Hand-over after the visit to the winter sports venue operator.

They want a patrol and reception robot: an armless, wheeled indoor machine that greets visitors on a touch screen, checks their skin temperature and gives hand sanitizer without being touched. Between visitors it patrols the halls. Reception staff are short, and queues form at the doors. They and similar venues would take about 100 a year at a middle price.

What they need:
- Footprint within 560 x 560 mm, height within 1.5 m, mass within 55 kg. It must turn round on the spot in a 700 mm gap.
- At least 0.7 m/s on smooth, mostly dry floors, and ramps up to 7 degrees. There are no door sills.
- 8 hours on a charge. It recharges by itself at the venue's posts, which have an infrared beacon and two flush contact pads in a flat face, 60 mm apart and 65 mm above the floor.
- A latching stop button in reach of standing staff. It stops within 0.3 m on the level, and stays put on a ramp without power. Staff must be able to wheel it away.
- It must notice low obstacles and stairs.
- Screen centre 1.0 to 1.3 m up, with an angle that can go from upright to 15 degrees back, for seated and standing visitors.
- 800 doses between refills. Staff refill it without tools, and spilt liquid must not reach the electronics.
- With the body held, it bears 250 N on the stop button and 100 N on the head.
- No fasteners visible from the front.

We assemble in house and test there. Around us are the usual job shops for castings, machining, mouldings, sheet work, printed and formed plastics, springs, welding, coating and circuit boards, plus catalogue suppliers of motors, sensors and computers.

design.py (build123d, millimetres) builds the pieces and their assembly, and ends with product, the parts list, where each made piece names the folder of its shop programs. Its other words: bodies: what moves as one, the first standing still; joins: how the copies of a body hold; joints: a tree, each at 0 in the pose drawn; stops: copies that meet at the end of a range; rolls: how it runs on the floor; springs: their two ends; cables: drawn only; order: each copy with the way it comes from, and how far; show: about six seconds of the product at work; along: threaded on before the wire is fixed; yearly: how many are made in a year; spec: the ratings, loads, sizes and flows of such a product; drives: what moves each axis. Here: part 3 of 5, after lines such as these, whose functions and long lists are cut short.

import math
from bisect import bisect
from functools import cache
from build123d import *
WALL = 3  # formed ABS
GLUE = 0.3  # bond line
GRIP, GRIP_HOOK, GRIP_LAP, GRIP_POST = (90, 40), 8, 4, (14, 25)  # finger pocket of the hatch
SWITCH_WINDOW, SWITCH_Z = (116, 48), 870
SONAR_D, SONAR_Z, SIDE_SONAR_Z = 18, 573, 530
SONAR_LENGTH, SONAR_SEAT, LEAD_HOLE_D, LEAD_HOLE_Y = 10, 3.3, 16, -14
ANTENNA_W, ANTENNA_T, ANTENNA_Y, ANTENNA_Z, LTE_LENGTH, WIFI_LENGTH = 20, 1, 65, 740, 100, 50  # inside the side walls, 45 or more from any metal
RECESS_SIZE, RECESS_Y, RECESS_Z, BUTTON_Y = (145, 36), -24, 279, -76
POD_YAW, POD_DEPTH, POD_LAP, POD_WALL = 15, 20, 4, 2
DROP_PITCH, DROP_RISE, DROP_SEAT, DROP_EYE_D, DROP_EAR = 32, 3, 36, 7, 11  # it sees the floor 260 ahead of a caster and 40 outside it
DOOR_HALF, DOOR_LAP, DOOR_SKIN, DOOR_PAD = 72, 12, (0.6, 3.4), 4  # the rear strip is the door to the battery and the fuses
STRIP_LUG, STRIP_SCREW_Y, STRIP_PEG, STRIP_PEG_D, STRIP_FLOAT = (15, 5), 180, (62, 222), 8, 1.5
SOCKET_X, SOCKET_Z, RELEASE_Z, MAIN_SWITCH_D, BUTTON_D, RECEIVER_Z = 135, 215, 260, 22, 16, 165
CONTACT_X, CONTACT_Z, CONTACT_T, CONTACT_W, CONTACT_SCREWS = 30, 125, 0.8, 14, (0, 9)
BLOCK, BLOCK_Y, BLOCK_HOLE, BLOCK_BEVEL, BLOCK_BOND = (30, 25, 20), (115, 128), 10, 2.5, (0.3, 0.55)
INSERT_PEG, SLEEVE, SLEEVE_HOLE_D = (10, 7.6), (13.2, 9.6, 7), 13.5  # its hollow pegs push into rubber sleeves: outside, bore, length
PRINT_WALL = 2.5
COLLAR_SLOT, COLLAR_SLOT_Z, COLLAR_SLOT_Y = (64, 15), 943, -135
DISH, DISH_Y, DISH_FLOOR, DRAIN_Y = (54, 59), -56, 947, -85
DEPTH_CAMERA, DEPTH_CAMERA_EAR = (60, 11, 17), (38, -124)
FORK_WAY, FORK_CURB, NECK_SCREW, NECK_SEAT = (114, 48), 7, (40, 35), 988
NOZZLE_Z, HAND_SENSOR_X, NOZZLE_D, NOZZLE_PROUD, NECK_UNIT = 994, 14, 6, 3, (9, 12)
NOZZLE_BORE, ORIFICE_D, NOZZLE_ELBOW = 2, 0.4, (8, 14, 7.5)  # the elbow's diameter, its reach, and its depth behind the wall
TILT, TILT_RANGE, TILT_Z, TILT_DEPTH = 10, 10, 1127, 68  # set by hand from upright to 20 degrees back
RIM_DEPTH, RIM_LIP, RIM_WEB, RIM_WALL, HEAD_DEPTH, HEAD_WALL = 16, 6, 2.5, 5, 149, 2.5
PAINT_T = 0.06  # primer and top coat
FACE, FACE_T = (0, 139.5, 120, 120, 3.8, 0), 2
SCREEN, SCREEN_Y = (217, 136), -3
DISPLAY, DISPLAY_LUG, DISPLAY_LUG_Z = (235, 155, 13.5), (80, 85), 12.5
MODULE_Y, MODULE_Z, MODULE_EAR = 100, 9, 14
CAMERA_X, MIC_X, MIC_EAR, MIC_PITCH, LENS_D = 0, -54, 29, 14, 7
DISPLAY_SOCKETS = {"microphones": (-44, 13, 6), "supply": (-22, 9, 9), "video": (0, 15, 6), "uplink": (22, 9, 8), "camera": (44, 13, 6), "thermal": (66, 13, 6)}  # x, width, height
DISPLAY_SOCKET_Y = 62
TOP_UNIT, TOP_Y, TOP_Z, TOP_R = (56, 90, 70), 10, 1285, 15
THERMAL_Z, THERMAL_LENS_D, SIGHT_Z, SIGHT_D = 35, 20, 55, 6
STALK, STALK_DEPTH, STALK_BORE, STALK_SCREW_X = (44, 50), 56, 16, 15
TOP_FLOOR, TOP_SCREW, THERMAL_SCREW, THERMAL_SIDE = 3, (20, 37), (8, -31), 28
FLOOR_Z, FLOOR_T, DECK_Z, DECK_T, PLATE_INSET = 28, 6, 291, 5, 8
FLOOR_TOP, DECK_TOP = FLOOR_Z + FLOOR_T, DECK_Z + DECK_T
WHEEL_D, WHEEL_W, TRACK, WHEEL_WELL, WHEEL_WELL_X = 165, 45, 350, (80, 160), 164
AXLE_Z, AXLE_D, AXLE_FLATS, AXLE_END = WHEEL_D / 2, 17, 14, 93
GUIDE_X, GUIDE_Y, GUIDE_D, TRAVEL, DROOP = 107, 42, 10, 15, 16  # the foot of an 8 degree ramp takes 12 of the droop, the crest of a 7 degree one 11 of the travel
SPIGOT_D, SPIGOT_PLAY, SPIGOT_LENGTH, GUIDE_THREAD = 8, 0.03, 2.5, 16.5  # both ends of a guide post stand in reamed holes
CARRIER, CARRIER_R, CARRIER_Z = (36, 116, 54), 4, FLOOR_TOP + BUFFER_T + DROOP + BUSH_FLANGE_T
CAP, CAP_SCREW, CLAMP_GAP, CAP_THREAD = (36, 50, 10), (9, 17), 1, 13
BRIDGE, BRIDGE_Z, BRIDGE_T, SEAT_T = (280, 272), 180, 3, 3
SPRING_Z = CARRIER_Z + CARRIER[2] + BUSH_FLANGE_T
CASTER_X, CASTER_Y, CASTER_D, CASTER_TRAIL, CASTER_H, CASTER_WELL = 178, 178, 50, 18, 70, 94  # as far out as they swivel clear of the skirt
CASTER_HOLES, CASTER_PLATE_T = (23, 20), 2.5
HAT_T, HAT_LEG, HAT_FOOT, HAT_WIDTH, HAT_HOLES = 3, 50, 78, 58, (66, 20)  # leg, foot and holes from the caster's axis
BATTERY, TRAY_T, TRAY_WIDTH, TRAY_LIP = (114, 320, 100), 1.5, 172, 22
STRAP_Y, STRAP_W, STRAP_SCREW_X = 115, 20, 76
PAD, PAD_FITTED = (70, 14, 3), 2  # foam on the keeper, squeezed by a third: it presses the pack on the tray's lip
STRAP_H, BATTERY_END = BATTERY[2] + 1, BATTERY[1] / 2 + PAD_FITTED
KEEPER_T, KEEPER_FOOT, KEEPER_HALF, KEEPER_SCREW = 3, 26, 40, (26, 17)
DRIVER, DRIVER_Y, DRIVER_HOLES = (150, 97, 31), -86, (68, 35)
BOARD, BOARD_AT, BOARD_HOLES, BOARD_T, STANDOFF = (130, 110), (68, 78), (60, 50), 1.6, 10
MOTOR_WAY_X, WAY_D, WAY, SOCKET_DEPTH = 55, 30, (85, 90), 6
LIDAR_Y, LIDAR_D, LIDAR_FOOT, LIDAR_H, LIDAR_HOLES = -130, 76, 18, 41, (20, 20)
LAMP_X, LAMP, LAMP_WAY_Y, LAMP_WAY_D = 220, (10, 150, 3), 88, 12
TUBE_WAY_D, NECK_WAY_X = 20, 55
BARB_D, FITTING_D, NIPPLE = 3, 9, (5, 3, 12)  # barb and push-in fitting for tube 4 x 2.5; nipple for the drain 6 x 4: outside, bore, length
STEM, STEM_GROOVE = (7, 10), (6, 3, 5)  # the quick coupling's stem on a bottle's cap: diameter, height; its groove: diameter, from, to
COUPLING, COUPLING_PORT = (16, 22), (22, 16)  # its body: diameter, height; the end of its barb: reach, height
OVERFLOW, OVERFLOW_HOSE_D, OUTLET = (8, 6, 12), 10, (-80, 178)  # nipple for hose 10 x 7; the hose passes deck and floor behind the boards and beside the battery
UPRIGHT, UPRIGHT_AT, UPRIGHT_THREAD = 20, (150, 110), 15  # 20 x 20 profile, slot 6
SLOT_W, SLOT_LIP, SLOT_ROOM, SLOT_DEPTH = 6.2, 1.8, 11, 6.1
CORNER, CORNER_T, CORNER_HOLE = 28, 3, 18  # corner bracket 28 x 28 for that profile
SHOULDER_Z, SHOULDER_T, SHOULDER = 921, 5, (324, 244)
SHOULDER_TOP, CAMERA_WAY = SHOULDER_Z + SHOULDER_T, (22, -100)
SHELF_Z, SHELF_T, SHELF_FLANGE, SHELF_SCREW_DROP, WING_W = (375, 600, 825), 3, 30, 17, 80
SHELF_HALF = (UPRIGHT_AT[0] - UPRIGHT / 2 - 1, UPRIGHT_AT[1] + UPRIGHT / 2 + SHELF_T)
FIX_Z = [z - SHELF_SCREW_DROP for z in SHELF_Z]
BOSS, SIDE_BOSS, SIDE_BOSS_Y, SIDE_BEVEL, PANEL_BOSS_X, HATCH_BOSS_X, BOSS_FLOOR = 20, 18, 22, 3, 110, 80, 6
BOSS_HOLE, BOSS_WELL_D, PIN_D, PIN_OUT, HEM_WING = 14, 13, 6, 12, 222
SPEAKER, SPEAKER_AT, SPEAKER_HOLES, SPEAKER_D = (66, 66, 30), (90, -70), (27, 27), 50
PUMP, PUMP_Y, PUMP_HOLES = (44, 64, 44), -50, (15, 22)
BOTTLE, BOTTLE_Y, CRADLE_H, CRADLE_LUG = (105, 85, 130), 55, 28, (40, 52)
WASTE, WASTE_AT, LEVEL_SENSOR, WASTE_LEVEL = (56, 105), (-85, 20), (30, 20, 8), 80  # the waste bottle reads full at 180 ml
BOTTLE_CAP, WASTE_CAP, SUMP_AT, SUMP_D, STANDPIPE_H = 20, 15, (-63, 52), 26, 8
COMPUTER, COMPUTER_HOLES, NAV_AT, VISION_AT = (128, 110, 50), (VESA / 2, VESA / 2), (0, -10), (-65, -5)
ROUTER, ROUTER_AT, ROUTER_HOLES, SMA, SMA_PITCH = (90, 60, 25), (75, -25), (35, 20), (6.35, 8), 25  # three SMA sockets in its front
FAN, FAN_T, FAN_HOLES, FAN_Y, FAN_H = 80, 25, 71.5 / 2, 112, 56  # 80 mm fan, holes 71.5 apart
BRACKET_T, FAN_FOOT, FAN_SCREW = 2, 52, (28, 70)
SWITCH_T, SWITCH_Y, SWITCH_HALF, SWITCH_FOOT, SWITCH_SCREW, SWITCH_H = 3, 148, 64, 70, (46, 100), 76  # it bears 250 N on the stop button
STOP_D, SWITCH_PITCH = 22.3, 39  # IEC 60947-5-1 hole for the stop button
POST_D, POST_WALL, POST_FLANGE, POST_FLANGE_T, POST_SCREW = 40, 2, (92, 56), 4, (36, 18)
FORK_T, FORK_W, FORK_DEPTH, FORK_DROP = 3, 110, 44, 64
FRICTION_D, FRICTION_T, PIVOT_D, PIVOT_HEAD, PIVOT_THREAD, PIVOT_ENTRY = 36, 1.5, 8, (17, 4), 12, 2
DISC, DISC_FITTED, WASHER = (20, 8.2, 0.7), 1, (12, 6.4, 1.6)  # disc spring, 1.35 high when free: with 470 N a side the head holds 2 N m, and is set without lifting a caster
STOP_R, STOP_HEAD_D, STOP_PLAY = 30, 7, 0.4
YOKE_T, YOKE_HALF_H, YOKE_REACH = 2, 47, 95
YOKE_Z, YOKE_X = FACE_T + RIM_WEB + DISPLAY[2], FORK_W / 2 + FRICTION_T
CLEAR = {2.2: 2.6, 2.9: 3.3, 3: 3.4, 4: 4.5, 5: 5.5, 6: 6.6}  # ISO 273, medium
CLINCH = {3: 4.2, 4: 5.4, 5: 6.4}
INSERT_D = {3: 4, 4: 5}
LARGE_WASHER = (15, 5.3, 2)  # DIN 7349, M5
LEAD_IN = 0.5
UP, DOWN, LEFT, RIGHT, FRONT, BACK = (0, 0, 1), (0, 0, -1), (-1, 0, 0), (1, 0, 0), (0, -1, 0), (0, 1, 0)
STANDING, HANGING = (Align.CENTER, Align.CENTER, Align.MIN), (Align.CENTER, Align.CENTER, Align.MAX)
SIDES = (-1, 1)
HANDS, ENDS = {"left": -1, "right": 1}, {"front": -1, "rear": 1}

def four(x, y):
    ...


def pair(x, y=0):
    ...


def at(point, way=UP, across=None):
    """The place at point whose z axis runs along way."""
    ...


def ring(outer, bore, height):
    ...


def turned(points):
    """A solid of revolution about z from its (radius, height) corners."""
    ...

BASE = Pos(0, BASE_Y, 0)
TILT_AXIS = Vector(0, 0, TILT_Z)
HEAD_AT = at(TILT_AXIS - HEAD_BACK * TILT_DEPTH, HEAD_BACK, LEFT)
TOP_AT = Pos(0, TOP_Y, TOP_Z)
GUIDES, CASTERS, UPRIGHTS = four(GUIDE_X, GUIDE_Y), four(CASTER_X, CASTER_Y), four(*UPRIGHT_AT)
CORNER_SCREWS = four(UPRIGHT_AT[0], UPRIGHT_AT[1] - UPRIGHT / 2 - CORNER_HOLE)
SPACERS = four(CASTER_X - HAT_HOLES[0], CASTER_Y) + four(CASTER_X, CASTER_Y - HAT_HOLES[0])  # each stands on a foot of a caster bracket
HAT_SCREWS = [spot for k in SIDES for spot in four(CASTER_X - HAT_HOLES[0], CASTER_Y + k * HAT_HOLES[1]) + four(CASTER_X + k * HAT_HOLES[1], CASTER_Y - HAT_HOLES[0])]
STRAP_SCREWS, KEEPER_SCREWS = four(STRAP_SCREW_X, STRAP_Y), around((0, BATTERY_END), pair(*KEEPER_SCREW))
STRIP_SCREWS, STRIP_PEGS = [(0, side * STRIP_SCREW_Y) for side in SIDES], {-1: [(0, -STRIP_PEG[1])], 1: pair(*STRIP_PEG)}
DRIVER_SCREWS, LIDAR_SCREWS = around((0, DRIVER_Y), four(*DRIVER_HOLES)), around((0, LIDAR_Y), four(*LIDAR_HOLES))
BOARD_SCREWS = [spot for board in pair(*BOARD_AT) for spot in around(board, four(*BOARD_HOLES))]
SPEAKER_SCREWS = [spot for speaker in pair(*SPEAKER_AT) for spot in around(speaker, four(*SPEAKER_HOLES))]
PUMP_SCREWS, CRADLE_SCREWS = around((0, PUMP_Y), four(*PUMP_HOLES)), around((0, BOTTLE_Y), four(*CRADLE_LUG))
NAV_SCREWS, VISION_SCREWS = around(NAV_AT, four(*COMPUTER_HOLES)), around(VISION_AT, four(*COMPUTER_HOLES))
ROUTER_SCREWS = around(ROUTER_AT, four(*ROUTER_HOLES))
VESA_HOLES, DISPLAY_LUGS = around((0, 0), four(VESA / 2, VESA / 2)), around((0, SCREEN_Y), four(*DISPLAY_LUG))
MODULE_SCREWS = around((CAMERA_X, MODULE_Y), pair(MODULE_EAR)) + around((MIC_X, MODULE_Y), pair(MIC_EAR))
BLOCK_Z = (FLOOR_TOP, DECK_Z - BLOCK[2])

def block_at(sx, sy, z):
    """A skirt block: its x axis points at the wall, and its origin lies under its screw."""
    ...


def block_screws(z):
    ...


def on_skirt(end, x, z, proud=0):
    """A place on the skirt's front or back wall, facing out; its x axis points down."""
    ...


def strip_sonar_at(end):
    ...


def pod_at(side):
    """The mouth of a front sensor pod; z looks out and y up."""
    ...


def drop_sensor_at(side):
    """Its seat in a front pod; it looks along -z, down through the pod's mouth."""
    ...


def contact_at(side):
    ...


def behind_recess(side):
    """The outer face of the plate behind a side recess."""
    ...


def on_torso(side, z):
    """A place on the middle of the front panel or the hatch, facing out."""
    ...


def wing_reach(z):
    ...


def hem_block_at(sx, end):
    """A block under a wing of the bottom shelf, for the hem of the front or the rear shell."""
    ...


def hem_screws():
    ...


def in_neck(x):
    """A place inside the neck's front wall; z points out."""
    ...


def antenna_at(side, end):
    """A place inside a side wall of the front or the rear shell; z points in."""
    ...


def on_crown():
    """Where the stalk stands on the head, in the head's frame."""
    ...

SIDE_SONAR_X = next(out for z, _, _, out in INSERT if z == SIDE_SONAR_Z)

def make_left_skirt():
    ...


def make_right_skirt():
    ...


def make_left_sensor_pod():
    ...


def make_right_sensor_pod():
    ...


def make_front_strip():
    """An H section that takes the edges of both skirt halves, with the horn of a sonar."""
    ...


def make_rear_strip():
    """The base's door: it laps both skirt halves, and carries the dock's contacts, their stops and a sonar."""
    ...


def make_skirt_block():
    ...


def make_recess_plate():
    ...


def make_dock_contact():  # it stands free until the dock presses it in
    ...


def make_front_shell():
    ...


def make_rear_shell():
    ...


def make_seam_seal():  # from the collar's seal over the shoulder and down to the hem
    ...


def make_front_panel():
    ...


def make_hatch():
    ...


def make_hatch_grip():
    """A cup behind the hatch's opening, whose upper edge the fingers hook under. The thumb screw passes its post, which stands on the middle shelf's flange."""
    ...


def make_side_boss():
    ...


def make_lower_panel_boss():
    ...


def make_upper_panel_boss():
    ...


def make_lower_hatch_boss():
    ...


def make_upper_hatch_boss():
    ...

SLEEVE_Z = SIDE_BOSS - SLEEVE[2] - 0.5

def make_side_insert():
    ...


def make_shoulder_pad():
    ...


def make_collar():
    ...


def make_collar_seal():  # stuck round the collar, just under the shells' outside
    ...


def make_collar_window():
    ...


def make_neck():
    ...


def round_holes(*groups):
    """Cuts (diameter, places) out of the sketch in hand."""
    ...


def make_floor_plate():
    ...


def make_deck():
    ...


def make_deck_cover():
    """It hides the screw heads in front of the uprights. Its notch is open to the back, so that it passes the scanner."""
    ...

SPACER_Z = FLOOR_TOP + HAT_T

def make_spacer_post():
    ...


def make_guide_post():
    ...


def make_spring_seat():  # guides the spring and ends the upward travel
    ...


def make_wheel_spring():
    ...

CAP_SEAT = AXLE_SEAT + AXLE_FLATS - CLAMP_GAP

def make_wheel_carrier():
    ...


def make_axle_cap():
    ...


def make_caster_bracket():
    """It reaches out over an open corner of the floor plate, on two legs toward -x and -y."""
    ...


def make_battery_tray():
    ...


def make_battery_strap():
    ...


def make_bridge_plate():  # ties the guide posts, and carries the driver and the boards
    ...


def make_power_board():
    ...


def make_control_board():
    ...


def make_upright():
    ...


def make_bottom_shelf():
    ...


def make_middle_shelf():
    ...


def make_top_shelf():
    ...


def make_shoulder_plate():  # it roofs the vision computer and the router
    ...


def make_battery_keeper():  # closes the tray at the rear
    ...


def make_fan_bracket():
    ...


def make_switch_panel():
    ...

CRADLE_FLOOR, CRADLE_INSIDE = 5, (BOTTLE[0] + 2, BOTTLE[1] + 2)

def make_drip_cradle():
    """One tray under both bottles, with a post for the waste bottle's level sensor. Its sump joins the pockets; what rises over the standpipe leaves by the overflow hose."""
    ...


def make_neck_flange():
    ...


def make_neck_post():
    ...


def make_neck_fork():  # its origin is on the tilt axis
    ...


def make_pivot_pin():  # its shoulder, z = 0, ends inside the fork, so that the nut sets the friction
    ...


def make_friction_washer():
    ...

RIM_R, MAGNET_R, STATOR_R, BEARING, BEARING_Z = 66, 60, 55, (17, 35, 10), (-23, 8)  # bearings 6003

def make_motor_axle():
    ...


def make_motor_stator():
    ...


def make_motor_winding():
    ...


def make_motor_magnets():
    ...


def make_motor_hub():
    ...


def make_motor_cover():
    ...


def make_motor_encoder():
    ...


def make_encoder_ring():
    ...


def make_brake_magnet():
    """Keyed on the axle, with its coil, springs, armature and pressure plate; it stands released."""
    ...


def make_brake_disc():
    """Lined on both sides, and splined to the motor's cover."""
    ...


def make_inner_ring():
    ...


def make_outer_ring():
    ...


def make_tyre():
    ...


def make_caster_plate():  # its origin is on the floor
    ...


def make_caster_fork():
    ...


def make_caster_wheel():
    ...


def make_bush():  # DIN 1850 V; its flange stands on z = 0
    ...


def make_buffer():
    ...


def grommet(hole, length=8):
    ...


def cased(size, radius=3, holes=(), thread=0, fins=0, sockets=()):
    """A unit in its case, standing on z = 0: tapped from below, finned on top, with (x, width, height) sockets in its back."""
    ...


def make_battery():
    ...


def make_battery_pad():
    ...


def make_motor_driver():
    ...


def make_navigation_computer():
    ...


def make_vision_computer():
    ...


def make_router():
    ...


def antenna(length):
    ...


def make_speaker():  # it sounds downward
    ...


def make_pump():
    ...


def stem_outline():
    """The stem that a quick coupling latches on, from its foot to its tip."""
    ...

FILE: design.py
def quick_coupling(barb):  # z = 0 is the bottle's cap; its barb points to the front and its thumb latch to the hatch
    (r, height), (groove, low, high), bore = (COUPLING[0] / 2, COUPLING[1]), STEM_GROOVE, STEM[0] / 2 + 0.05
    with BuildPart() as coupling:
        add(turned([(bore + LEAD_IN, 0), (r, 0), (r, height - 2), (r - 2, height), (0, height), (0, STEM[1] + 1), (bore, STEM[1] + 1), (bore, high), (groove / 2 + 0.05, high),
                    (groove / 2 + 0.05, high - LEAD_IN), (bore, low + 0.2), (bore, LEAD_IN)]))
        with Locations(at((0, 0, COUPLING_PORT[1]), FRONT)):
            Cylinder(barb / 2, COUPLING_PORT[0], align=STANDING)
        with Locations((0, r, high)):
            Box(10, 6, 7)
    return coupling.part


def make_bottle():
    with BuildPart() as bottle:
        with BuildSketch():
            RectangleRounded(*BOTTLE[:2], 14)
        extrude(amount=BOTTLE[2])
        fillet(bottle.edges().group_by(Axis.Z)[-1], 12)
        Cylinder(19, BOTTLE[2] + BOTTLE_CAP, align=STANDING)
        add(Pos(0, 0, BOTTLE[2] + BOTTLE_CAP) * turned([(0, 0), *stem_outline()]))
    return bottle.part


def make_waste_bottle():
    r, height = WASTE[0] / 2, WASTE[1]
    return turned([(0, 0), (r - 3, 0), (r, 3), (r, height - 12), (15, height), (15, height + WASTE_CAP), *[(x, height + WASTE_CAP + z) for x, z in stem_outline()]])


def make_level_sensor():
    return cased(LEVEL_SENSOR, 2)


def make_fan():
    with BuildPart() as fan:
        with BuildSketch():
            RectangleRounded(FAN, FAN, 4)
            round_holes((FAN - 4, [(0, 0)]), (3.8, four(FAN_HOLES, FAN_HOLES)))
            Circle(15)
        extrude(amount=FAN_T)
        with PolarLocations(0, 2, 45, 180):
            Box(FAN, 4, 3, align=STANDING)
        with Locations((0, 0, FAN_T / 2 + 2)):
            with PolarLocations(25, 7):
                Box(23, 1.2, 20, rotation=(45, 0, 0))
    return fan.part


def make_scanner_foot():
    with BuildPart() as foot:
        add(turned([(0, 0), (LIDAR_D / 2, 0), (LIDAR_D / 2, LIDAR_FOOT), (5, LIDAR_FOOT), (5, LIDAR_FOOT + 6), (8, LIDAR_FOOT + 6), (8, LIDAR_FOOT + 9), (0, LIDAR_FOOT + 9)]))
        with Locations(*four(*LIDAR_HOLES)):
            Cylinder(1.5, 7, align=STANDING, mode=Mode.SUBTRACT)
    return foot.part


def make_scanner_head():
    r, low = LIDAR_D / 2 - 2, LIDAR_FOOT + 0.2
    with BuildPart() as head:
        add(turned([(5.1, low), (r, low), (r, LIDAR_H - 3), (r - 3, LIDAR_H), (0, LIDAR_H), (0, low + 9), (8.2, low + 9), (8.2, low + 5.6), (5.1, low + 5.6)]))
        with Locations(*[at((x, -r, LIDAR_H - 11), BACK) for x in (-12, 12)]):
            Cylinder(5, 14, mode=Mode.SUBTRACT)
    return head.part


def make_drop_sensor():  # it looks along -z
    with BuildPart() as sensor:
        with BuildSketch():
            SlotOverall(2 * DROP_EAR + 7, 8)
            round_holes((CLEAR[2.9], pair(DROP_EAR)))
        extrude(amount=2)
        add(cased((15, 12, 12), 2))
        Cylinder(3, 2, align=STANDING, mode=Mode.SUBTRACT)
    return sensor.part


def make_lamp_strip():
    with BuildPart() as strip:
        Box(LAMP[0], LAMP[1], 1, align=HANGING)
        with GridLocations(0, LAMP[1] / 9, 1, 9):
            Box(5, 5, LAMP[2], align=HANGING)
    return strip.part


def make_sonar():  # its face is z = 0
    r = SONAR_D / 2 - 0.1
    return turned([(0, 0), (r - 0.5, 0), (r, -0.5), (r, -WALL - 0.6), (r + 1.5, -WALL - 0.6), (r + 1.5, -WALL - 2), (r - 2, -WALL - 2), (r - 2, -SONAR_LENGTH), (0, -SONAR_LENGTH)])


def panel_unit(bezel, height, thread, length, dome=0):
    """A switch or socket that a nut holds in a panel, whose face is z = 0."""
    top = [(thread / 2 - 2, height), (thread / 2 - 2, height - 1), (0, height - 1)]
    if dome:
        top = [(8, height), (8, height + 6), (dome / 2, height + 6), (dome / 2, height + 12), (dome / 2 - 7, height + 17), (0, height + 18)]
    return turned([(0, -length), (thread / 2 - 1.5, -length), (thread / 2 - 1.5, -14), (thread / 2, -14), (thread / 2, 0), (bezel / 2, 0), (bezel / 2, height - 1), (bezel / 2 - 1, height), *top])


def make_push_button():
    return panel_unit(BUTTON_D + 8, 5, BUTTON_D, 26)


def make_charge_socket():
    return panel_unit(BUTTON_D + 4, 3, BUTTON_D, 20)


def make_spare_socket():
    return make_charge_socket()


def make_dock_receiver():
    return panel_unit(BUTTON_D + 4, 4, BUTTON_D, 18)


def make_usb_socket():
    with BuildPart() as socket:
        add(panel_unit(BUTTON_D + 4, 2, BUTTON_D, 24))
        Box(8.4, 2.6, 14, mode=Mode.SUBTRACT)  # USB Type-C
    return socket.part


def make_battery_gauge():
    return panel_unit(BUTTON_D + 6, 3, BUTTON_D, 22)


def make_main_switch():
    with BuildPart() as switch:
        add(panel_unit(MAIN_SWITCH_D + 8, 3, MAIN_SWITCH_D, 34))
        Box(5, MAIN_SWITCH_D - 5, 12, align=STANDING)
    return switch.part


def make_brake_release():
    with BuildPart() as switch:
        add(panel_unit(BUTTON_D + 6, 3, BUTTON_D, 30))
        Box(4, BUTTON_D - 5, 12, align=STANDING)
    return switch.part


def make_stop_button():
    return panel_unit(30, 4, MAIN_SWITCH_D, 40, 36)


def hex_nut(thread, flats, height):
    with BuildPart() as nut:
        with BuildSketch():
            RegularPolygon(flats / 2, 6, major_radius=False)
            Circle(thread / 2, mode=Mode.SUBTRACT)
        extrude(amount=height)
    return nut.part


def make_thumb_screw():  # DIN 464, M5 x 30
    return turned([(0, -30), (2, -30), (2.5, -29.5), (2.5, 0), (5, 0), (5, 7.5), (9.5, 7.5), (10, 8), (10, 11), (9.5, 11.5), (0, 11.5)])


def make_locating_pin():  # z = 0 is its boss's face
    r = (PIN_D - 0.05) / 2
    return turned([(0, -PIN_OUT), (0.5, -PIN_OUT), (r - 0.7, 3 - PIN_OUT), (r, 6 - PIN_OUT), (r, BOSS_HOLE - 1.5), (r - LEAD_IN, BOSS_HOLE - 1), (0, BOSS_HOLE - 1)])


def make_disc_spring():
    outer, bore, thickness = DISC
    return turned([(bore / 2, DISC_FITTED - thickness), (outer / 2, 0), (outer / 2, thickness), (bore / 2, DISC_FITTED)])


LOCK_NUTS = {4: (7, 3.2, 5), 5: (8, 4.7, 6.2), 6: (10, 5.2, 7)}


def lock_nut(d):
    flats, hexagon, height = LOCK_NUTS[d]
    with BuildPart() as nut:
        add(hex_nut(d, flats, hexagon))
        add(Pos(0, 0, hexagon) * ring(0.94 * flats, d, height - hexagon))
    return nut.part


def make_corner_bracket():  # its legs run along +y and +z
    with BuildPart() as bracket:
        with BuildSketch(Plane.YZ):
            Polygon((0, 0), (CORNER, 0), (CORNER, CORNER_T), (CORNER_T, CORNER), (0, CORNER), align=None)
        extrude(amount=UPRIGHT / 2, both=True)
        with Locations((0, CORNER_T, CORNER_T)):
            Box(UPRIGHT - 2 * CORNER_T, CORNER, CORNER, align=(Align.CENTER, Align.MIN, Align.MIN), mode=Mode.SUBTRACT)
        with Locations(at((0, CORNER_HOLE, 0)), at((0, 0, CORNER_HOLE), BACK)):
            Cylinder(CLEAR[5] / 2, CORNER_T, align=STANDING, mode=Mode.SUBTRACT)
    return bracket.part


def make_slot_nut():  # z = 0 is the profile's face
    with BuildPart() as nut:
        with BuildSketch(Plane.XZ):
            Polygon((-2.95, -0.6), (-2.95, -SLOT_LIP), (-5, -SLOT_LIP), (-5, -3.1), (-3.1, -5.1), (3.1, -5.1), (5, -3.1), (5, -SLOT_LIP), (2.95, -SLOT_LIP), (2.95, -0.6), align=None)
        extrude(amount=5, both=True)
        Hole(2.5)
    return nut.part


def make_display_case():  # in the head's frame
    with BuildPart() as case:
        with Locations((0, SCREEN_Y, YOKE_Z)):
            Box(*DISPLAY, align=HANGING)
        with BuildSketch(Plane.XY.offset(DISPLAY_LUG_Z)):
            with Locations(*DISPLAY_LUGS):
                SlotOverall(20, 10, rotation=90)
            round_holes((CLEAR[3], DISPLAY_LUGS))
        extrude(amount=1.5)
        with Locations(*[(x, y, YOKE_Z) for x, y in VESA_HOLES]):
            Cylinder(2, 8, align=HANGING, mode=Mode.SUBTRACT)
        for x, width, height in DISPLAY_SOCKETS.values():
            with Locations((x, DISPLAY_SOCKET_Y, YOKE_Z)):
                Box(width, height, SOCKET_DEPTH, align=HANGING, mode=Mode.SUBTRACT)
    return case.part


def make_display_panel():
    with BuildPart() as panel:
        Box(*SCREEN, FACE_T + RIM_WEB, align=STANDING)
    return panel.part


def board_module(ear, height, lens):
    """A small bought board with two screw holes, and a lens that looks to -z."""
    with BuildPart() as module:
        with BuildSketch():
            RectangleRounded(2 * ear + 7, height, 2)
            round_holes((CLEAR[2.2], pair(ear)))
        extrude(amount=1.2)
        Box(10, 6, 4.5, align=STANDING)
        if lens:
            Cylinder(LENS_D / 2, MODULE_Z - LEAD_IN, align=HANGING)
        else:
            with GridLocations(MIC_PITCH, 0, 4, 1):
                Cylinder(2, 4, align=HANGING)
    return module.part


def make_colour_camera():
    return board_module(MODULE_EAR, 18, True)


def make_hand_sensor():  # z = 0 is the inside of the neck's wall
    r, (body, length) = NOZZLE_D / 2, NECK_UNIT
    return turned([(0, -length), (body / 2, -length), (body / 2, 0), (r, 0), (r, PRINT_WALL), (r - LEAD_IN, PRINT_WALL + LEAD_IN), (0, PRINT_WALL + LEAD_IN)])


def make_microphone_array():
    return board_module(MIC_EAR, 12, False)


def make_depth_camera():
    with BuildPart() as camera:
        Box(*DEPTH_CAMERA)
        with BuildSketch(Plane.XY.offset(1)):
            y = DEPTH_CAMERA_EAR[1] - (COLLAR_SLOT_Y + 2 + DEPTH_CAMERA[1] / 2)
            with Locations((0, y)):
                SlotOverall(2 * DEPTH_CAMERA_EAR[0] + 7, 7)
            round_holes((CLEAR[2.2], pair(DEPTH_CAMERA_EAR[0], y)))
        extrude(amount=-1.5)
        with Locations(*[at((x, -DEPTH_CAMERA[1] / 2, 0), BACK) for x in (-20, 0, 20)]):
            Cylinder(3, 2, mode=Mode.SUBTRACT)
    return camera.part

def make_thermal_camera():  # in the top unit's frame
    front = PRINT_WALL + GLUE - TOP_UNIT[1] / 2
    with BuildPart() as camera:
        with Locations(at((0, front, THERMAL_Z), BACK)):
            Cylinder(THERMAL_LENS_D / 2 + 1, 6, align=STANDING)
            Cone(THERMAL_LENS_D / 2 - 2, 4, 1.5, align=STANDING, mode=Mode.SUBTRACT)
        with Locations((0, front + 6 + THERMAL_SIDE / 2, THERMAL_Z)):
            Box(THERMAL_SIDE, THERMAL_SIDE, THERMAL_SIDE)
        with Locations(at((0, front, SIGHT_Z), BACK)):
            Cylinder(SIGHT_D / 2 + 1, 6, align=STANDING)
        with Locations((0, front + 6 + THERMAL_SIDE / 4, THERMAL_Z)):
            Box(THERMAL_SIDE / 2, THERMAL_SIDE / 2, SIGHT_Z - THERMAL_Z + SIGHT_D, align=STANDING)
        with Locations(*[(x, y, THERMAL_Z - THERMAL_SIDE / 2) for x, y in pair(*THERMAL_SCREW)]):
            Cylinder(1.5, 6, align=STANDING, mode=Mode.SUBTRACT)
    return camera.part


def make_nozzle():  # z = 0 is the inside of the neck's wall
    """It mists 1 ml in 0.6 s on a palm that is held up in front of the collar, 100 to 130 from the neck; the last drop falls in the dish."""
    r, tip, (body, length), (elbow, reach, depth) = NOZZLE_D / 2, PRINT_WALL + NOZZLE_PROUD, NECK_UNIT, NOZZLE_ELBOW
    with BuildPart() as nozzle:
        add(turned([(0, -length), (body / 2, -length), (body / 2, 0), (r, 0), (r, tip - 1), (r - 1, tip), (0, tip)]))
        with Locations(at((0, 0, -depth), LEFT)):
            Cylinder(elbow / 2, reach, align=STANDING)
            Cylinder(NOZZLE_BORE / 2 + 0.25, reach, align=STANDING, mode=Mode.SUBTRACT)
        with Locations((0, 0, -depth)):
            Cylinder(NOZZLE_BORE / 2, depth + tip - 1, align=STANDING, mode=Mode.SUBTRACT)
        Cylinder(ORIFICE_D / 2, tip, align=STANDING, mode=Mode.SUBTRACT)
    return nozzle.part


# ---------------------------------------------------------------- standard fasteners
CAP_HEADS = {3: (5.5, 2.5), 4: (7, 3), 5: (8.5, 4), 6: (10, 5)}  # ISO 4762: head, key
BUTTON_HEADS = {3: (5.7, 2), 4: (7.6, 2.5), 5: (9.5, 3), 6: (10.5, 4)}  # ISO 7380
PAN_HEADS = {2.2: (4.2, 1.8), 2.9: (5.5, 2.4), 4.8: (9.1, 4)}  # tapping screws: head, height


def socket_screw(d, length, button=False):
    head, key = (BUTTON_HEADS if button else CAP_HEADS)[d]
    height = 0.55 * d if button else d
    crown = [(head / 2, 0.08 * d), (head * 0.4, 0.3 * d), (key * 0.65, height)] if button else [(head / 2, 0.9 * d), (head / 2 - 0.1 * d, d)]
    with BuildPart() as screw:
        add(turned([(0, -length), (0.39 * d, -length), (d / 2, 0.11 * d - length), (d / 2, 0), (head / 2, 0), *crown, (0, height)]))
        with BuildSketch(Plane.XY.offset(height)):
            RegularPolygon(key / 2, 6, major_radius=False)
        extrude(amount=-0.55 * height, mode=Mode.SUBTRACT)
    return screw.part


def tapping_screw(d, length):
    head, height = PAN_HEADS[d]
    with BuildPart() as screw:
        add(turned([(0, -length), (0.1 * d, -length), (d / 2, 0.8 * d - length), (d / 2, 0), (head / 2, 0), (head / 2, 0.55 * height), (head / 3, height), (0, height)]))
        with Locations((0, 0, height)):
            with PolarLocations(0, 2, angular_range=180):
                Box(head / 2, d / 5, height / 2, align=HANGING, mode=Mode.SUBTRACT)
    return screw.part


def threaded_insert(d, length):
    return turned([(d / 2, 0), (INSERT_D[d] / 2, 0), (INSERT_D[d] / 2, -length), (d / 2, -length)])


def clinch_nut(d, outer):
    return turned([(d / 2, -0.9), (CLINCH[d] / 2, -0.9), (CLINCH[d] / 2, 0), (outer / 2, 0), (outer / 2, 2), (d / 2, 2)])


# ---------------------------------------------------------------- where each copy stands, by piece and by the job it does
def over(spots, z, way=UP, frame=Pos()):
    return [frame * at((x, y, z), way, RIGHT) for x, y in spots]


def by_side(places):
    """{"left": ..., "right": ...} from a function of the side."""
    return {"left": places(-1), "right": places(1)}


def wheel_at(side):
    return BASE * at((side * TRACK / 2, 0, AXLE_Z), (side, 0, 0), UP)


def carrier_at(side):
    return BASE * Pos(side * GUIDE_X, 0, CARRIER_Z)


def on_wheels(*shifts):
    return by_side(lambda side: [wheel_at(side) * shift for shift in shifts or [Pos()]])


def each_caster(places, turn=False):
    """By caster; turn gives the places of its bracket, whose legs point inward."""
    return {k: places(BASE * Pos(x, y, 0) * Rot(0, 0, turn * (math.degrees(math.atan2(y, x)) - 45))) for k, (x, y) in enumerate(CASTERS)}


def skirt_blocks(side, shift=Pos(), levels=BLOCK_Z):
    return [BASE * block_at(side, sy, z) * shift for z in levels for sy in SIDES]


def hem_blocks(end, shift=Pos()):
    return [hem_block_at(sx, end) * shift for sx in SIDES]


def side_bosses(end):
    """Each has its longest edge down and toward the seam."""
    return [at((sx * wing_reach(z), end * SIDE_BOSS_Y, z), (sx, 0, 0), (0, -end, 0) if sx == end else DOWN) for z in FIX_Z[1:] for sx in SIDES]


def by_pod(places):
    """{"front left": ...} from a function of a front pod's side; a rear pod is the front one of the other side, turned round."""
    return {f"{end} {hand}": [BASE * Rot(0, 0, turn) * spot for spot in places(-side if turn else side)] for end, turn in (("front", 0), ("rear", 180)) for hand, side in HANDS.items()}


def door_bosses(side, levels=FIX_Z[::2]):
    return [at((x, side * SHELF_HALF[1], z), (0, side, 0), DOWN) for z in levels for x, _ in pair(PANEL_BOSS_X if side < 0 else HATCH_BOSS_X)]


def moved(places, z, flip=False):
    """The same places, z further along their own axes, and turned over if flip."""
    return [place * Pos(0, 0, z) * Rot(180 * flip, 0, 0) for place in places]


def on_flanges(level):
    return [at((x, side * SHELF_HALF[1], FIX_Z[level]), (0, side, 0), RIGHT) for side in SIDES for x, _ in pair(UPRIGHT_AT[0])]


def button_at(side):
    return behind_recess(side) * Pos(BUTTON_Y - RECESS_Y, 0, 0)


def pivot_at(side, drop=0):
    return at((side * FORK_W / 2, 0, TILT_Z - drop), (side, 0, 0))


def on_switch_panel(x):
    return at((x, SWITCH_Y, SWITCH_Z), BACK, RIGHT)


def under(level, spots):
    return over(spots, SHELF_Z[level] - SHELF_T, DOWN)


BRIDGE_TOP, BOARD_Z = BRIDGE_Z + BRIDGE_T, BRIDGE_Z + STANDOFF
CONTACTS = [BASE * contact_at(side) for side in SIDES]
CONTACT_STUDS = [place * Pos(x, 0, 0) for place in CONTACTS for x in CONTACT_SCREWS]
MAIN_SWITCH_AT, CHARGE_SOCKET_AT = (BASE * on_skirt(1, side * SOCKET_X, SOCKET_Z) for side in SIDES)
RELEASE_AT, SPARE_AT = (BASE * on_skirt(1, side * SOCKET_X, RELEASE_Z) for side in SIDES)
RECEIVER_AT = BASE * on_skirt(1, 0, RECEIVER_Z, DOOR_PAD)
GRIP_AT = at((0, SHELF_HALF[1], FIX_Z[1]), BACK, LEFT)
LEVEL_AT = at((CRADLE_INSIDE[0] / 2 + PRINT_WALL, BOTTLE_Y, SHELF_Z[0] + CRADLE_FLOOR + LEVEL_SENSOR[1] / 2), RIGHT)
WASTE_LEVEL_AT = at((WASTE_AT[0], WASTE_AT[1] - WASTE[0] / 2 - 1.5 - PRINT_WALL, SHELF_Z[0] + PRINT_WALL + WASTE_LEVEL), FRONT, RIGHT)
BOTTLE_TOP, WASTE_TOP = Pos(0, BOTTLE_Y, SHELF_Z[0] + CRADLE_FLOOR + BOTTLE[2] + BOTTLE_CAP), Pos(*WASTE_AT, SHELF_Z[0] + PRINT_WALL + WASTE[1] + WASTE_CAP)
SIDE_BOSSES = {name: side_bosses(end) for name, end in ENDS.items()}
ON_WINGS = SIDE_BOSSES["front"] + SIDE_BOSSES["rear"]
POST_ENDS = {"guide feet": over(GUIDES, FLOOR_Z, DOWN, BASE), "bridge": over(GUIDES, BRIDGE_TOP, UP, BASE)}
BEHIND_UPRIGHTS = {level: moved(on_flanges(level), -SHELF_T - UPRIGHT, True) for level in range(3)}
PODS = by_pod(lambda side: [Pos()])
FAN_AT = at((0, FAN_Y - BRACKET_T, SHELF_Z[1] + FAN_H), FRONT, RIGHT)
LIDAR_AT = BASE * Pos(0, LIDAR_Y, DECK_TOP)
DEPTH_CAMERA_AT = Pos(0, COLLAR_SLOT_Y + 2 + DEPTH_CAMERA[1] / 2, COLLAR_SLOT_Z)
NOZZLE_AT, HAND_SENSOR_AT = in_neck(0), in_neck(HAND_SENSOR_X)
SIDE_TURN = by_side(lambda side: [Rot(0, 0, 90 - 90 * side)])
PIVOTS = [pivot_at(side) for side in SIDES]
CORNERS = {job: [Pos(x, y, z) * Rot(0, turn, 0) * Rot(0, 0, 180 * (y > 0)) for x, y in four(UPRIGHT_AT[0], UPRIGHT_AT[1] - UPRIGHT / 2)]
           for job, z, turn in (("feet", DECK_TOP, 0), ("tops", SHOULDER_Z, 180))}
ON_CORNERS = {job: [corner * at((0, 0, CORNER_HOLE), BACK, RIGHT) for corner in corners] for job, corners in CORNERS.items()}
HERE = [Pos()]

COPIES = {
    "Floor plate": [BASE * Pos(0, 0, FLOOR_Z)],
    "Deck": [BASE * Pos(0, 0, DECK_Z)],
    "Deck cover": [BASE * Pos(0, 0, DECK_TOP)],
    "Spacer post": over(SPACERS, SPACER_Z, frame=BASE),
    "Guide post": over(GUIDES, FLOOR_TOP - SPIGOT_LENGTH, frame=BASE),
    "Spring seat": over(GUIDES, BRIDGE_Z, frame=BASE),
    "Wheel spring": over(GUIDES, SPRING_Z, frame=BASE),
    "Buffer": {"low": over(GUIDES, FLOOR_TOP, frame=BASE), **by_side(lambda side: over([(0, -GUIDE_Y), (0, GUIDE_Y)], SPRING_Z - CARRIER_Z, frame=carrier_at(side)))},
    "Wheel carrier": by_side(lambda side: [carrier_at(side)]),
    "Bush": {(name, way): over([(0, -GUIDE_Y), (0, GUIDE_Y)], z, way, carrier_at(side)) for name, side in (("left", -1), ("right", 1)) for way, z in ((UP, CARRIER[2]), (DOWN, 0))},
    "Axle cap": by_side(lambda side: [carrier_at(side) * Pos(0, 0, CAP_SEAT + CLAMP_GAP)]),
    "Motor axle": on_wheels(),
    "Motor stator": on_wheels(),
    "Motor winding": on_wheels(Pos(), Rot(180, 0, 0)),
    "Motor encoder": on_wheels(),
    "Inner ring": on_wheels(*[Pos(0, 0, z) for z in BEARING_Z]),
    "Outer ring": on_wheels(*[Pos(0, 0, z) for z in BEARING_Z]),
    "Encoder ring": on_wheels(Pos(0, 0, -18)),
    "Motor magnets": on_wheels(),
    "Motor hub": on_wheels(),
    "Motor cover": on_wheels(),
    "Tyre": on_wheels(),
    "Brake magnet": on_wheels(),
    "Brake disc": on_wheels(),
    "Caster bracket": each_caster(lambda place: [place * Pos(0, 0, FLOOR_TOP)], True),
    "Caster plate": each_caster(lambda place: [place], True),
    "Caster fork": each_caster(lambda place: [place]),
    "Caster wheel": each_caster(lambda place: [place * at((0, CASTER_TRAIL, CASTER_D / 2), RIGHT)]),
    "Battery tray": [BASE * Pos(0, 0, FLOOR_TOP)],
    "Battery": [BASE * Pos(0, 0, FLOOR_TOP + TRAY_T)],
    "Battery strap": over([(0, -STRAP_Y), (0, STRAP_Y)], FLOOR_TOP + TRAY_T, frame=BASE),
    "Battery pad": [BASE * at((0, BATTERY_END, FLOOR_TOP + TRAY_LIP - 1 - PAD[1] / 2), FRONT, RIGHT)],
    "Battery keeper": [BASE * Pos(0, BATTERY_END, FLOOR_TOP) * Rot(0, 0, 180)],
    "Bridge plate": [BASE * Pos(0, 0, BRIDGE_Z)],
    "Motor driver": [BASE * Pos(0, DRIVER_Y, BRIDGE_TOP)],
    "Power board": [BASE * Pos(-BOARD_AT[0], BOARD_AT[1], BOARD_Z)],
    "Control board": [BASE * Pos(*BOARD_AT, BOARD_Z)],
    "Drop sensor": by_pod(lambda side: [drop_sensor_at(side)]),
    "Lamp strip": over(pair(LAMP_X), FLOOR_Z, frame=BASE),
    "Scanner foot": [LIDAR_AT],
    "Scanner head": [LIDAR_AT],
    "Grommet": {"bridge": over(pair(MOTOR_WAY_X), BRIDGE_TOP, frame=BASE), "deck": over(pair(*WAY), DECK_TOP), **{k: over(pair(*WAY), z) for k, z in enumerate(SHELF_Z)},
                "shoulder": over([(0, 0)], SHOULDER_Z, DOWN), "fork": over([(0, 0)], TILT_Z - FORK_DROP + FORK_T)},
    "Small grommet": {**{k: over([(0, DRAIN_Y)], SHELF_Z[k]) for k in (1, 2)}, "shoulder": over([(0, DRAIN_Y), CAMERA_WAY], SHOULDER_TOP),
                      "deck": over([OUTLET], DECK_TOP, frame=BASE)},
    "Lamp grommet": {"floor": over(pair(LAMP_X, LAMP_WAY_Y), FLOOR_TOP, frame=BASE), "shoulder": over(pair(NECK_WAY_X), SHOULDER_TOP)},
    "Left skirt": [BASE],
    "Right skirt": [BASE],
    "Front strip": [BASE],
    "Rear strip": [BASE],
    "Left sensor pod": {pod: PODS[pod] for pod in ("front left", "rear right")},
    "Right sensor pod": {pod: PODS[pod] for pod in ("front right", "rear left")},
    "Skirt block": {**by_side(skirt_blocks), **{name: hem_blocks(end) for name, end in ENDS.items()}},
    "Recess plate": by_side(lambda side: [BASE * behind_recess(side)]),
    "Push button": by_side(lambda side: [BASE * button_at(side)]),
    "Main switch": [MAIN_SWITCH_AT],
    "Brake release": [RELEASE_AT],
    "Charge socket": [CHARGE_SOCKET_AT],
    "Spare socket": [SPARE_AT],
    "Dock contact": CONTACTS,
    "Dock receiver": [RECEIVER_AT],
    "Upright": over(UPRIGHTS, DECK_TOP),
    "Corner bracket": CORNERS,
    "Bottom shelf": [Pos(0, 0, SHELF_Z[0])],
    "Middle shelf": [Pos(0, 0, SHELF_Z[1])],
    "Top shelf": [Pos(0, 0, SHELF_Z[2])],
    "Shoulder plate": [Pos(0, 0, SHOULDER_Z)],
    "Speaker": over(pair(*SPEAKER_AT), SHELF_Z[0]),
    "Pump": [Pos(0, PUMP_Y, SHELF_Z[0])],
    "Drip cradle": [Pos(0, BOTTLE_Y, SHELF_Z[0])],
    "Bottle": [Pos(0, BOTTLE_Y, SHELF_Z[0] + CRADLE_FLOOR)],
    "Waste bottle": [Pos(*WASTE_AT, SHELF_Z[0] + PRINT_WALL)],
    "Bottle coupling": [BOTTLE_TOP],
    "Drain coupling": [WASTE_TOP],
    "Level sensor": [LEVEL_AT, WASTE_LEVEL_AT],
    "Navigation computer": [Pos(*NAV_AT, SHELF_Z[1])],
    "Fan bracket": [Pos(0, FAN_Y, SHELF_Z[1])],
    "Fan": [FAN_AT],
    "Vision computer": [Pos(*VISION_AT, SHELF_Z[2])],
    "Router": [Pos(*ROUTER_AT, SHELF_Z[2])],
    "LTE antenna": [antenna_at(side, -1) for side in SIDES],
    "Wi-Fi antenna": [antenna_at(1, 1)],
    "Switch panel": [Pos(0, SWITCH_Y, SHELF_Z[2])],
    "Stop button": [on_switch_panel(0)],
    "Battery gauge": [on_switch_panel(-SWITCH_PITCH)],
    "USB socket": [on_switch_panel(SWITCH_PITCH)],
    "Front shell": HERE,
    "Rear shell": HERE,
    "Seam seal": SIDE_TURN,
    "Front panel": HERE,
    "Hatch": HERE,
    "Hatch grip": [GRIP_AT],
    "Thumb screw": moved([GRIP_AT], GRIP_POST[1]),
    "Locating pin": door_bosses(1),
    "Side insert": SIDE_TURN,
    "Shoulder pad": SIDE_TURN,
    "Side boss": SIDE_BOSSES,
    "Peg sleeve": by_side(lambda side: moved([boss for boss in ON_WINGS if boss.position.X * side > 0], SLEEVE_Z)),
    "Lower panel boss": door_bosses(-1, FIX_Z[:1]),
    "Upper panel boss": door_bosses(-1, FIX_Z[2:]),
    "Lower hatch boss": door_bosses(1, FIX_Z[:1]),
    "Upper hatch boss": door_bosses(1, FIX_Z[2:]),
    "Sonar": {"panel": [on_torso(-1, SONAR_Z)], **by_side(lambda side: [at((side * SIDE_SONAR_X, 0, SIDE_SONAR_Z), (side, 0, 0))]),
              **{name: [BASE * strip_sonar_at(end)] for name, end in ENDS.items()}, **by_pod(lambda side: moved([pod_at(side)], -POD_DEPTH))},
    "Collar": HERE,
    "Collar seal": HERE,
    "Collar window": [at((0, COLLAR_SLOT_Y, COLLAR_SLOT_Z), FRONT, RIGHT)],
    "Depth camera": [DEPTH_CAMERA_AT],
    "Neck": HERE,
    "Neck flange": [Pos(0, 0, SHOULDER_TOP)],
    "Neck post": [Pos(0, 0, SHOULDER_TOP + POST_FLANGE_T)],
    "Neck fork": [Pos(TILT_AXIS)],
    "Pivot pin": moved(PIVOTS, -PIVOT_ENTRY),
    "Friction washer": PIVOTS,
    "Disc spring": moved(PIVOTS, FRICTION_T + YOKE_T),
    "Washer": moved(PIVOTS, -FORK_T, True),
    "Lock nut M6": moved(PIVOTS, -FORK_T - WASHER[2], True),
    "Head yoke": [HEAD_AT],
    "Head pillar": over(VESA_HOLES, YOKE_Z + YOKE_T, frame=HEAD_AT),
    "Head rim": [HEAD_AT],
    "Face plate": [HEAD_AT],
    "Display case": [HEAD_AT],
    "Display panel": [HEAD_AT * Pos(0, SCREEN_Y, 0)],
    "Colour camera": [HEAD_AT * Pos(CAMERA_X, MODULE_Y, MODULE_Z)],
    "Hand sensor": [HAND_SENSOR_AT],
    "Microphone array": [HEAD_AT * Pos(MIC_X, MODULE_Y, MODULE_Z)],
    "Head shell": [HEAD_AT],
    "Ear": by_side(lambda side: [HEAD_AT * Rot(0, 0, 90 + 90 * side)]),
    "Top stalk": [TOP_AT],
    "Top housing": [TOP_AT],
    "Housing cover": [TOP_AT],
    "Thermal camera": [TOP_AT],
    "Nozzle": [NOZZLE_AT],
    "Screw M6x20": over(SPACERS, FLOOR_Z, DOWN, BASE),
    "Screw M6x16": {"upright feet": over(UPRIGHTS, DECK_Z, DOWN), "deck": over(SPACERS, DECK_TOP, UP, BASE), "shoulder": over(UPRIGHTS, SHOULDER_TOP)},
    "Screw M5x35": {level: on_flanges(level) for level in range(3)},
    "Screw M5x16": {job: moved(places, LARGE_WASHER[2]) for job, places in POST_ENDS.items()},
    "Large washer": {**POST_ENDS, **BEHIND_UPRIGHTS},
    "Screw M5x20": by_side(lambda side: over(four(*CAP_SCREW), CAP_SEAT + CLAMP_GAP + CAP[2], UP, carrier_at(side))),
    "Screw M5x12": {"neck": over(four(*POST_SCREW), SHOULDER_TOP + POST_FLANGE_T), "feet": over(CORNER_SCREWS, DECK_TOP + CORNER_T),
                    "tops": over(CORNER_SCREWS, SHOULDER_Z - CORNER_T, DOWN)},
    "Screw M5x14": each_caster(lambda place: over(four(*CASTER_HOLES), CASTER_H - CASTER_PLATE_T, DOWN, place), True),
    "Lock nut M5": {**each_caster(lambda place: over(four(*CASTER_HOLES), CASTER_H + HAT_T, UP, place), True),
                    **{("shelf", level): moved(places, LARGE_WASHER[2]) for level, places in BEHIND_UPRIGHTS.items()}},
    "Screw M5x8": {job: moved(places, CORNER_T) for job, places in ON_CORNERS.items()},
    "Slot nut": ON_CORNERS,
    "Screw M4x70": over(four(*NECK_SCREW), NECK_SEAT),
    "Screw M4x10": {"driver": over(DRIVER_SCREWS, BRIDGE_Z, DOWN, BASE),
                    "skirt tops": over(block_screws(BLOCK_Z[1]), DECK_TOP, UP, BASE), "navigation": under(1, NAV_SCREWS), "vision": under(2, VISION_SCREWS),
                    "switches": over(pair(*SWITCH_SCREW), SHELF_Z[2] + SWITCH_T), "hem": over(hem_screws(), SHELF_Z[0]),
                    "panel": moved(door_bosses(-1), -SHELF_T, True), "head": over(VESA_HOLES, HEAD_DEPTH + PAINT_T, UP, HEAD_AT)},
    "Screw M4x8": {"brackets": over(HAT_SCREWS, FLOOR_TOP + HAT_T, UP, BASE), "straps": over(STRAP_SCREWS, FLOOR_TOP + 2 * TRAY_T, UP, BASE),
                   "keeper": over(KEEPER_SCREWS, FLOOR_TOP + KEEPER_T, UP, BASE), "fan": over(pair(*FAN_SCREW), SHELF_Z[1] + BRACKET_T)},
    "Screw M4x12": {"wings": moved(ON_WINGS, BOSS_FLOOR), **{name: over([STRIP_SCREWS[end > 0]], DECK_TOP + STRIP_LUG[1], UP, BASE) for name, end in ENDS.items()},
                    "skirt feet": over(block_screws(BLOCK_Z[0]), FLOOR_Z, DOWN, BASE)},
    "Stop screw": [pivot_at(side, STOP_R) for side in SIDES],
    "Lock nut M4": moved([pivot_at(side, STOP_R) for side in SIDES], -FORK_T, True),
    "Screw M3x25": over(pair(*THERMAL_SCREW), 0, DOWN, TOP_AT),
    "Nut M3": moved(CONTACT_STUDS, -DOOR_PAD, True),
    "Screw M3x8": {"speakers": under(0, SPEAKER_SCREWS), "pump": under(0, PUMP_SCREWS), "router": under(2, ROUTER_SCREWS)},
    "Screw M3x10": {"contacts": moved(CONTACT_STUDS, CONTACT_T), "scanner": over(LIDAR_SCREWS, DECK_Z, DOWN, BASE)},
    "Screw M3x6": {"boards": over(BOARD_SCREWS, BOARD_Z + BOARD_T, UP, BASE), "display": over(DISPLAY_LUGS, DISPLAY_LUG_Z + 1.5, UP, HEAD_AT)},
    "Fan screw": over(four(FAN_HOLES, FAN_HOLES), -BRACKET_T, DOWN, FAN_AT),
    "Tapping screw 2.9": {"cradle": under(0, CRADLE_SCREWS), "stalk": over(pair(STALK_SCREW_X), -HEAD_WALL - 0.1, DOWN, HEAD_AT * on_crown()),
                          **by_pod(lambda side: over(pair(DROP_EAR), 2, UP, drop_sensor_at(side)))},
    "Tapping screw 2.2": {"modules": over(MODULE_SCREWS, MODULE_Z + 1.2, UP, HEAD_AT), "depth": over(pair(*DEPTH_CAMERA_EAR), COLLAR_SLOT_Z - 0.5, DOWN)},
    "Housing screw": over(four(*TOP_SCREW), 0, DOWN, TOP_AT),
    "Insert M4x8": {**{("low", name): skirt_blocks(side, Rot(180, 0, 0), BLOCK_Z[:1]) for name, side in HANDS.items()},
                    **{("high", name): skirt_blocks(side, Pos(0, 0, BLOCK[2]), BLOCK_Z[1:]) for name, side in HANDS.items()},
                    **{name: hem_blocks(end, Pos(0, 0, BLOCK[2])) for name, end in ENDS.items()}, "panel": moved(door_bosses(-1), 0, True)},
    "Insert M3x5": over(DISPLAY_LUGS, DISPLAY_LUG_Z, UP, HEAD_AT),
    "Standoff": over(BOARD_SCREWS, BRIDGE_Z, UP, BASE),
    "Clinch nut M4": {**{("wings", level): moved([boss for boss in ON_WINGS if abs(boss.position.Z - FIX_Z[level]) < 1], -SHELF_T, True) for level in (1, 2)},
                      1: under(1, pair(*FAN_SCREW)), 2: under(2, pair(*SWITCH_SCREW)), "neck": over(four(*NECK_SCREW), SHOULDER_Z, DOWN),
                      "deck": over(STRIP_SCREWS, DECK_Z, DOWN, BASE)},
    "Clinch nut M5": {"neck": over(four(*POST_SCREW), SHOULDER_Z, DOWN), "feet": over(CORNER_SCREWS, DECK_Z, DOWN), "tops": over(CORNER_SCREWS, SHOULDER_TOP),
                      "hatch": moved([GRIP_AT], -SHELF_T, True)},
    "Panel nut M16": {**by_side(lambda side: moved([BASE * button_at(side)], -WALL, True)), "socket": moved([CHARGE_SOCKET_AT], -WALL - 0.1, True),
                      "release": moved([RELEASE_AT], -WALL - 0.1, True), "spare": moved([SPARE_AT], -WALL - 0.1, True),
                      "receiver": moved([RECEIVER_AT], -DOOR_PAD - 1, True), "switches": moved([on_switch_panel(side * SWITCH_PITCH) for side in SIDES], -SWITCH_T, True)},
    "Panel nut M22": {"main": moved([MAIN_SWITCH_AT], -WALL - 0.2, True), "stop": moved([on_switch_panel(0)], -SWITCH_T, True)},
}


def jobs(piece):
    return COPIES[piece] if isinstance(COPIES[piece], dict) else {None: COPIES[piece]}


def place(piece, shape):
    return [spot * shape for spots in jobs(piece).values() for spot in spots]


def numbered(piece, *wanted):
    """The names and places of a piece's copies, or of those that do the wanted jobs."""
    every = [(job, spot) for job, spots in jobs(piece).items() for spot in spots]
    return [(f"{piece}-{k}", spot) for k, (job, spot) in enumerate(every, 1) if not wanted or job in wanted]


def names(piece, *wanted):
    return [name for name, _ in numbered(piece, *wanted)]


def one(piece, *wanted):
    return names(piece, *wanted)[0]


if __name__ == "__main__":
    assembly = Compound(children=[
        *place("Floor plate", make_floor_plate()),  # Floor plate
        *place("Deck", make_deck()),  # Deck
        *place("Deck cover", make_deck_cover()),  # Deck cover
        *place("Spacer post", make_spacer_post()),  # Spacer post
        *place("Guide post", make_guide_post()),  # Guide post
        *place("Spring seat", make_spring_seat()),  # Spring seat
        *place("Wheel spring", make_wheel_spring()),  # Wheel spring
        *place("Buffer", make_buffer()),  # Buffer
        *place("Wheel carrier", make_wheel_carrier()),  # Wheel carrier
        *place("Bush", make_bush()),  # Bush
        *place("Axle cap", make_axle_cap()),  # Axle cap
        *place("Motor axle", make_motor_axle()),  # Motor axle
        *place("Motor stator", make_motor_stator()),  # Motor stator
        *place("Motor winding", make_motor_winding()),  # Motor winding
        *place("Motor encoder", make_motor_encoder()),  # Motor encoder
        *place("Inner ring", make_inner_ring()),  # Inner ring
        *place("Outer ring", make_outer_ring()),  # Outer ring
        *place("Encoder ring", make_encoder_ring()),  # Encoder ring
        *place("Motor magnets", make_motor_magnets()),  # Motor magnets
        *place("Motor hub", make_motor_hub()),  # Motor hub
        *place("Motor cover", make_motor_cover()),  # Motor cover
        *place("Tyre", make_tyre()),  # Tyre
        *place("Brake magnet", make_brake_magnet()),  # Brake magnet
        *place("Brake disc", make_brake_disc()),  # Brake disc
        *place("Caster bracket", make_caster_bracket()),  # Caster bracket
        *place("Caster plate", make_caster_plate()),  # Caster plate
        *place("Caster fork", make_caster_fork()),  # Caster fork
        *place("Caster wheel", make_caster_wheel()),  # Caster wheel
        *place("Battery tray", make_battery_tray()),  # Battery tray
        *place("Battery", make_battery()),  # Battery
        *place("Battery strap", make_battery_strap()),  # Battery strap
        *place("Battery pad", make_battery_pad()),  # Battery pad
        *place("Battery keeper", make_battery_keeper()),  # Battery keeper
        *place("Bridge plate", make_bridge_plate()),  # Bridge plate
        *place("Motor driver", make_motor_driver()),  # Motor driver
        *place("Power board", make_power_board()),  # Power board
        *place("Control board", make_control_board()),  # Control board
        *place("Drop sensor", make_drop_sensor()),  # Drop sensor
        *place("Lamp strip", make_lamp_strip()),  # Lamp strip
        *place("Scanner foot", make_scanner_foot()),  # Scanner foot
        *place("Scanner head", make_scanner_head()),  # Scanner head
        *place("Grommet", grommet(WAY_D)),  # Grommet
        *place("Small grommet", grommet(TUBE_WAY_D)),  # Small grommet
        *place("Lamp grommet", grommet(LAMP_WAY_D, SHOULDER_T)),  # Lamp grommet
        *place("Left skirt", make_left_skirt()),  # Left skirt
        *place("Right skirt", make_right_skirt()),  # Right skirt
        *place("Front strip", make_front_strip()),  # Front strip
        *place("Rear strip", make_rear_strip()),  # Rear strip
        *place("Left sensor pod", make_left_sensor_pod()),  # Left sensor pod
        *place("Right sensor pod", make_right_sensor_pod()),  # Right sensor pod
        *place("Skirt block", make_skirt_block()),  # Skirt block
        *place("Recess plate", make_recess_plate()),  # Recess plate
        *place("Push button", make_push_button()),  # Push button
        *place("Main switch", make_main_switch()),  # Main switch
        *place("Brake release", make_brake_release()),  # Brake release

        *place("Charge socket", make_charge_socket()),  # Charge socket
        *place("Spare socket", make_spare_socket()),  # Spare socket
        *place("Dock contact", make_dock_contact()),  # Dock contact
        *place("Dock receiver", make_dock_receiver()),  # Dock receiver
        *place("Upright", make_upright()),  # Upright
        *place("Corner bracket", make_corner_bracket()),  # Corner bracket
        *place("Bottom shelf", make_bottom_shelf()),  # Bottom shelf
        *place("Middle shelf", make_middle_shelf()),  # Middle shelf
        *place("Top shelf", make_top_shelf()),  # Top shelf
        *place("Shoulder plate", make_shoulder_plate()),  # Shoulder plate
        *place("Speaker", make_speaker()),  # Speaker
        *place("Pump", make_pump()),  # Pump
        *place("Drip cradle", make_drip_cradle()),  # Drip cradle
        *place("Bottle", make_bottle()),  # Bottle
        *place("Waste bottle", make_waste_bottle()),  # Waste bottle
        *place("Bottle coupling", quick_coupling(BARB_D)),  # Bottle coupling
        *place("Drain coupling", quick_coupling(NIPPLE[0])),  # Drain coupling
        *place("Level sensor", make_level_sensor()),  # Level sensor
        *place("Navigation computer", make_navigation_computer()),  # Navigation computer
        *place("Fan bracket", make_fan_bracket()),  # Fan bracket
        *place("Fan", make_fan()),  # Fan
        *place("Vision computer", make_vision_computer()),  # Vision computer
        *place("Router", make_router()),  # Router
        *place("LTE antenna", antenna(LTE_LENGTH)),  # LTE antenna
        *place("Wi-Fi antenna", antenna(WIFI_LENGTH)),  # Wi-Fi antenna
        *place("Switch panel", make_switch_panel()),  # Switch panel
        *place("Stop button", make_stop_button()),  # Stop button
        *place("Battery gauge", make_battery_gauge()),  # Battery gauge
        *place("USB socket", make_usb_socket()),  # USB socket
        *place("Front shell", make_front_shell()),  # Front shell
        *place("Rear shell", make_rear_shell()),  # Rear shell
        *place("Seam seal", make_seam_seal()),  # Seam seal
        *place("Front panel", make_front_panel()),  # Front panel
        *place("Hatch", make_hatch()),  # Hatch
        *place("Hatch grip", make_hatch_grip()),  # Hatch grip
        *place("Thumb screw", make_thumb_screw()),  # Thumb screw
        *place("Locating pin", make_locating_pin()),  # Locating pin
        *place("Side insert", make_side_insert()),  # Side insert
        *place("Shoulder pad", make_shoulder_pad()),  # Shoulder pad
        *place("Side boss", make_side_boss()),  # Side boss
        *place("Peg sleeve", ring(*SLEEVE)),  # Peg sleeve
        *place("Lower panel boss", make_lower_panel_boss()),  # Lower panel boss
        *place("Upper panel boss", make_upper_panel_boss()),  # Upper panel boss
        *place("Lower hatch boss", make_lower_hatch_boss()),  # Lower hatch boss
        *place("Upper hatch boss", make_upper_hatch_boss()),  # Upper hatch boss
        *place("Sonar", make_sonar()),  # Sonar
        *place("Collar", make_collar()),  # Collar
        *place("Collar seal", make_collar_seal()),  # Collar seal
        *place("Collar window", make_collar_window()),  # Collar window
        *place("Depth camera", make_depth_camera()),  # Depth camera
        *place("Neck", make_neck()),  # Neck
        *place("Neck flange", make_neck_flange()),  # Neck flange
        *place("Neck post", make_neck_post()),  # Neck post
        *place("Neck fork", make_neck_fork()),  # Neck fork
        *place("Pivot pin", make_pivot_pin()),  # Pivot pin
        *place("Friction washer", make_friction_washer()),  # Friction washer
        *place("Disc spring", make_disc_spring()),  # Disc spring
        *place("Washer", ring(*WASHER)),  # Washer
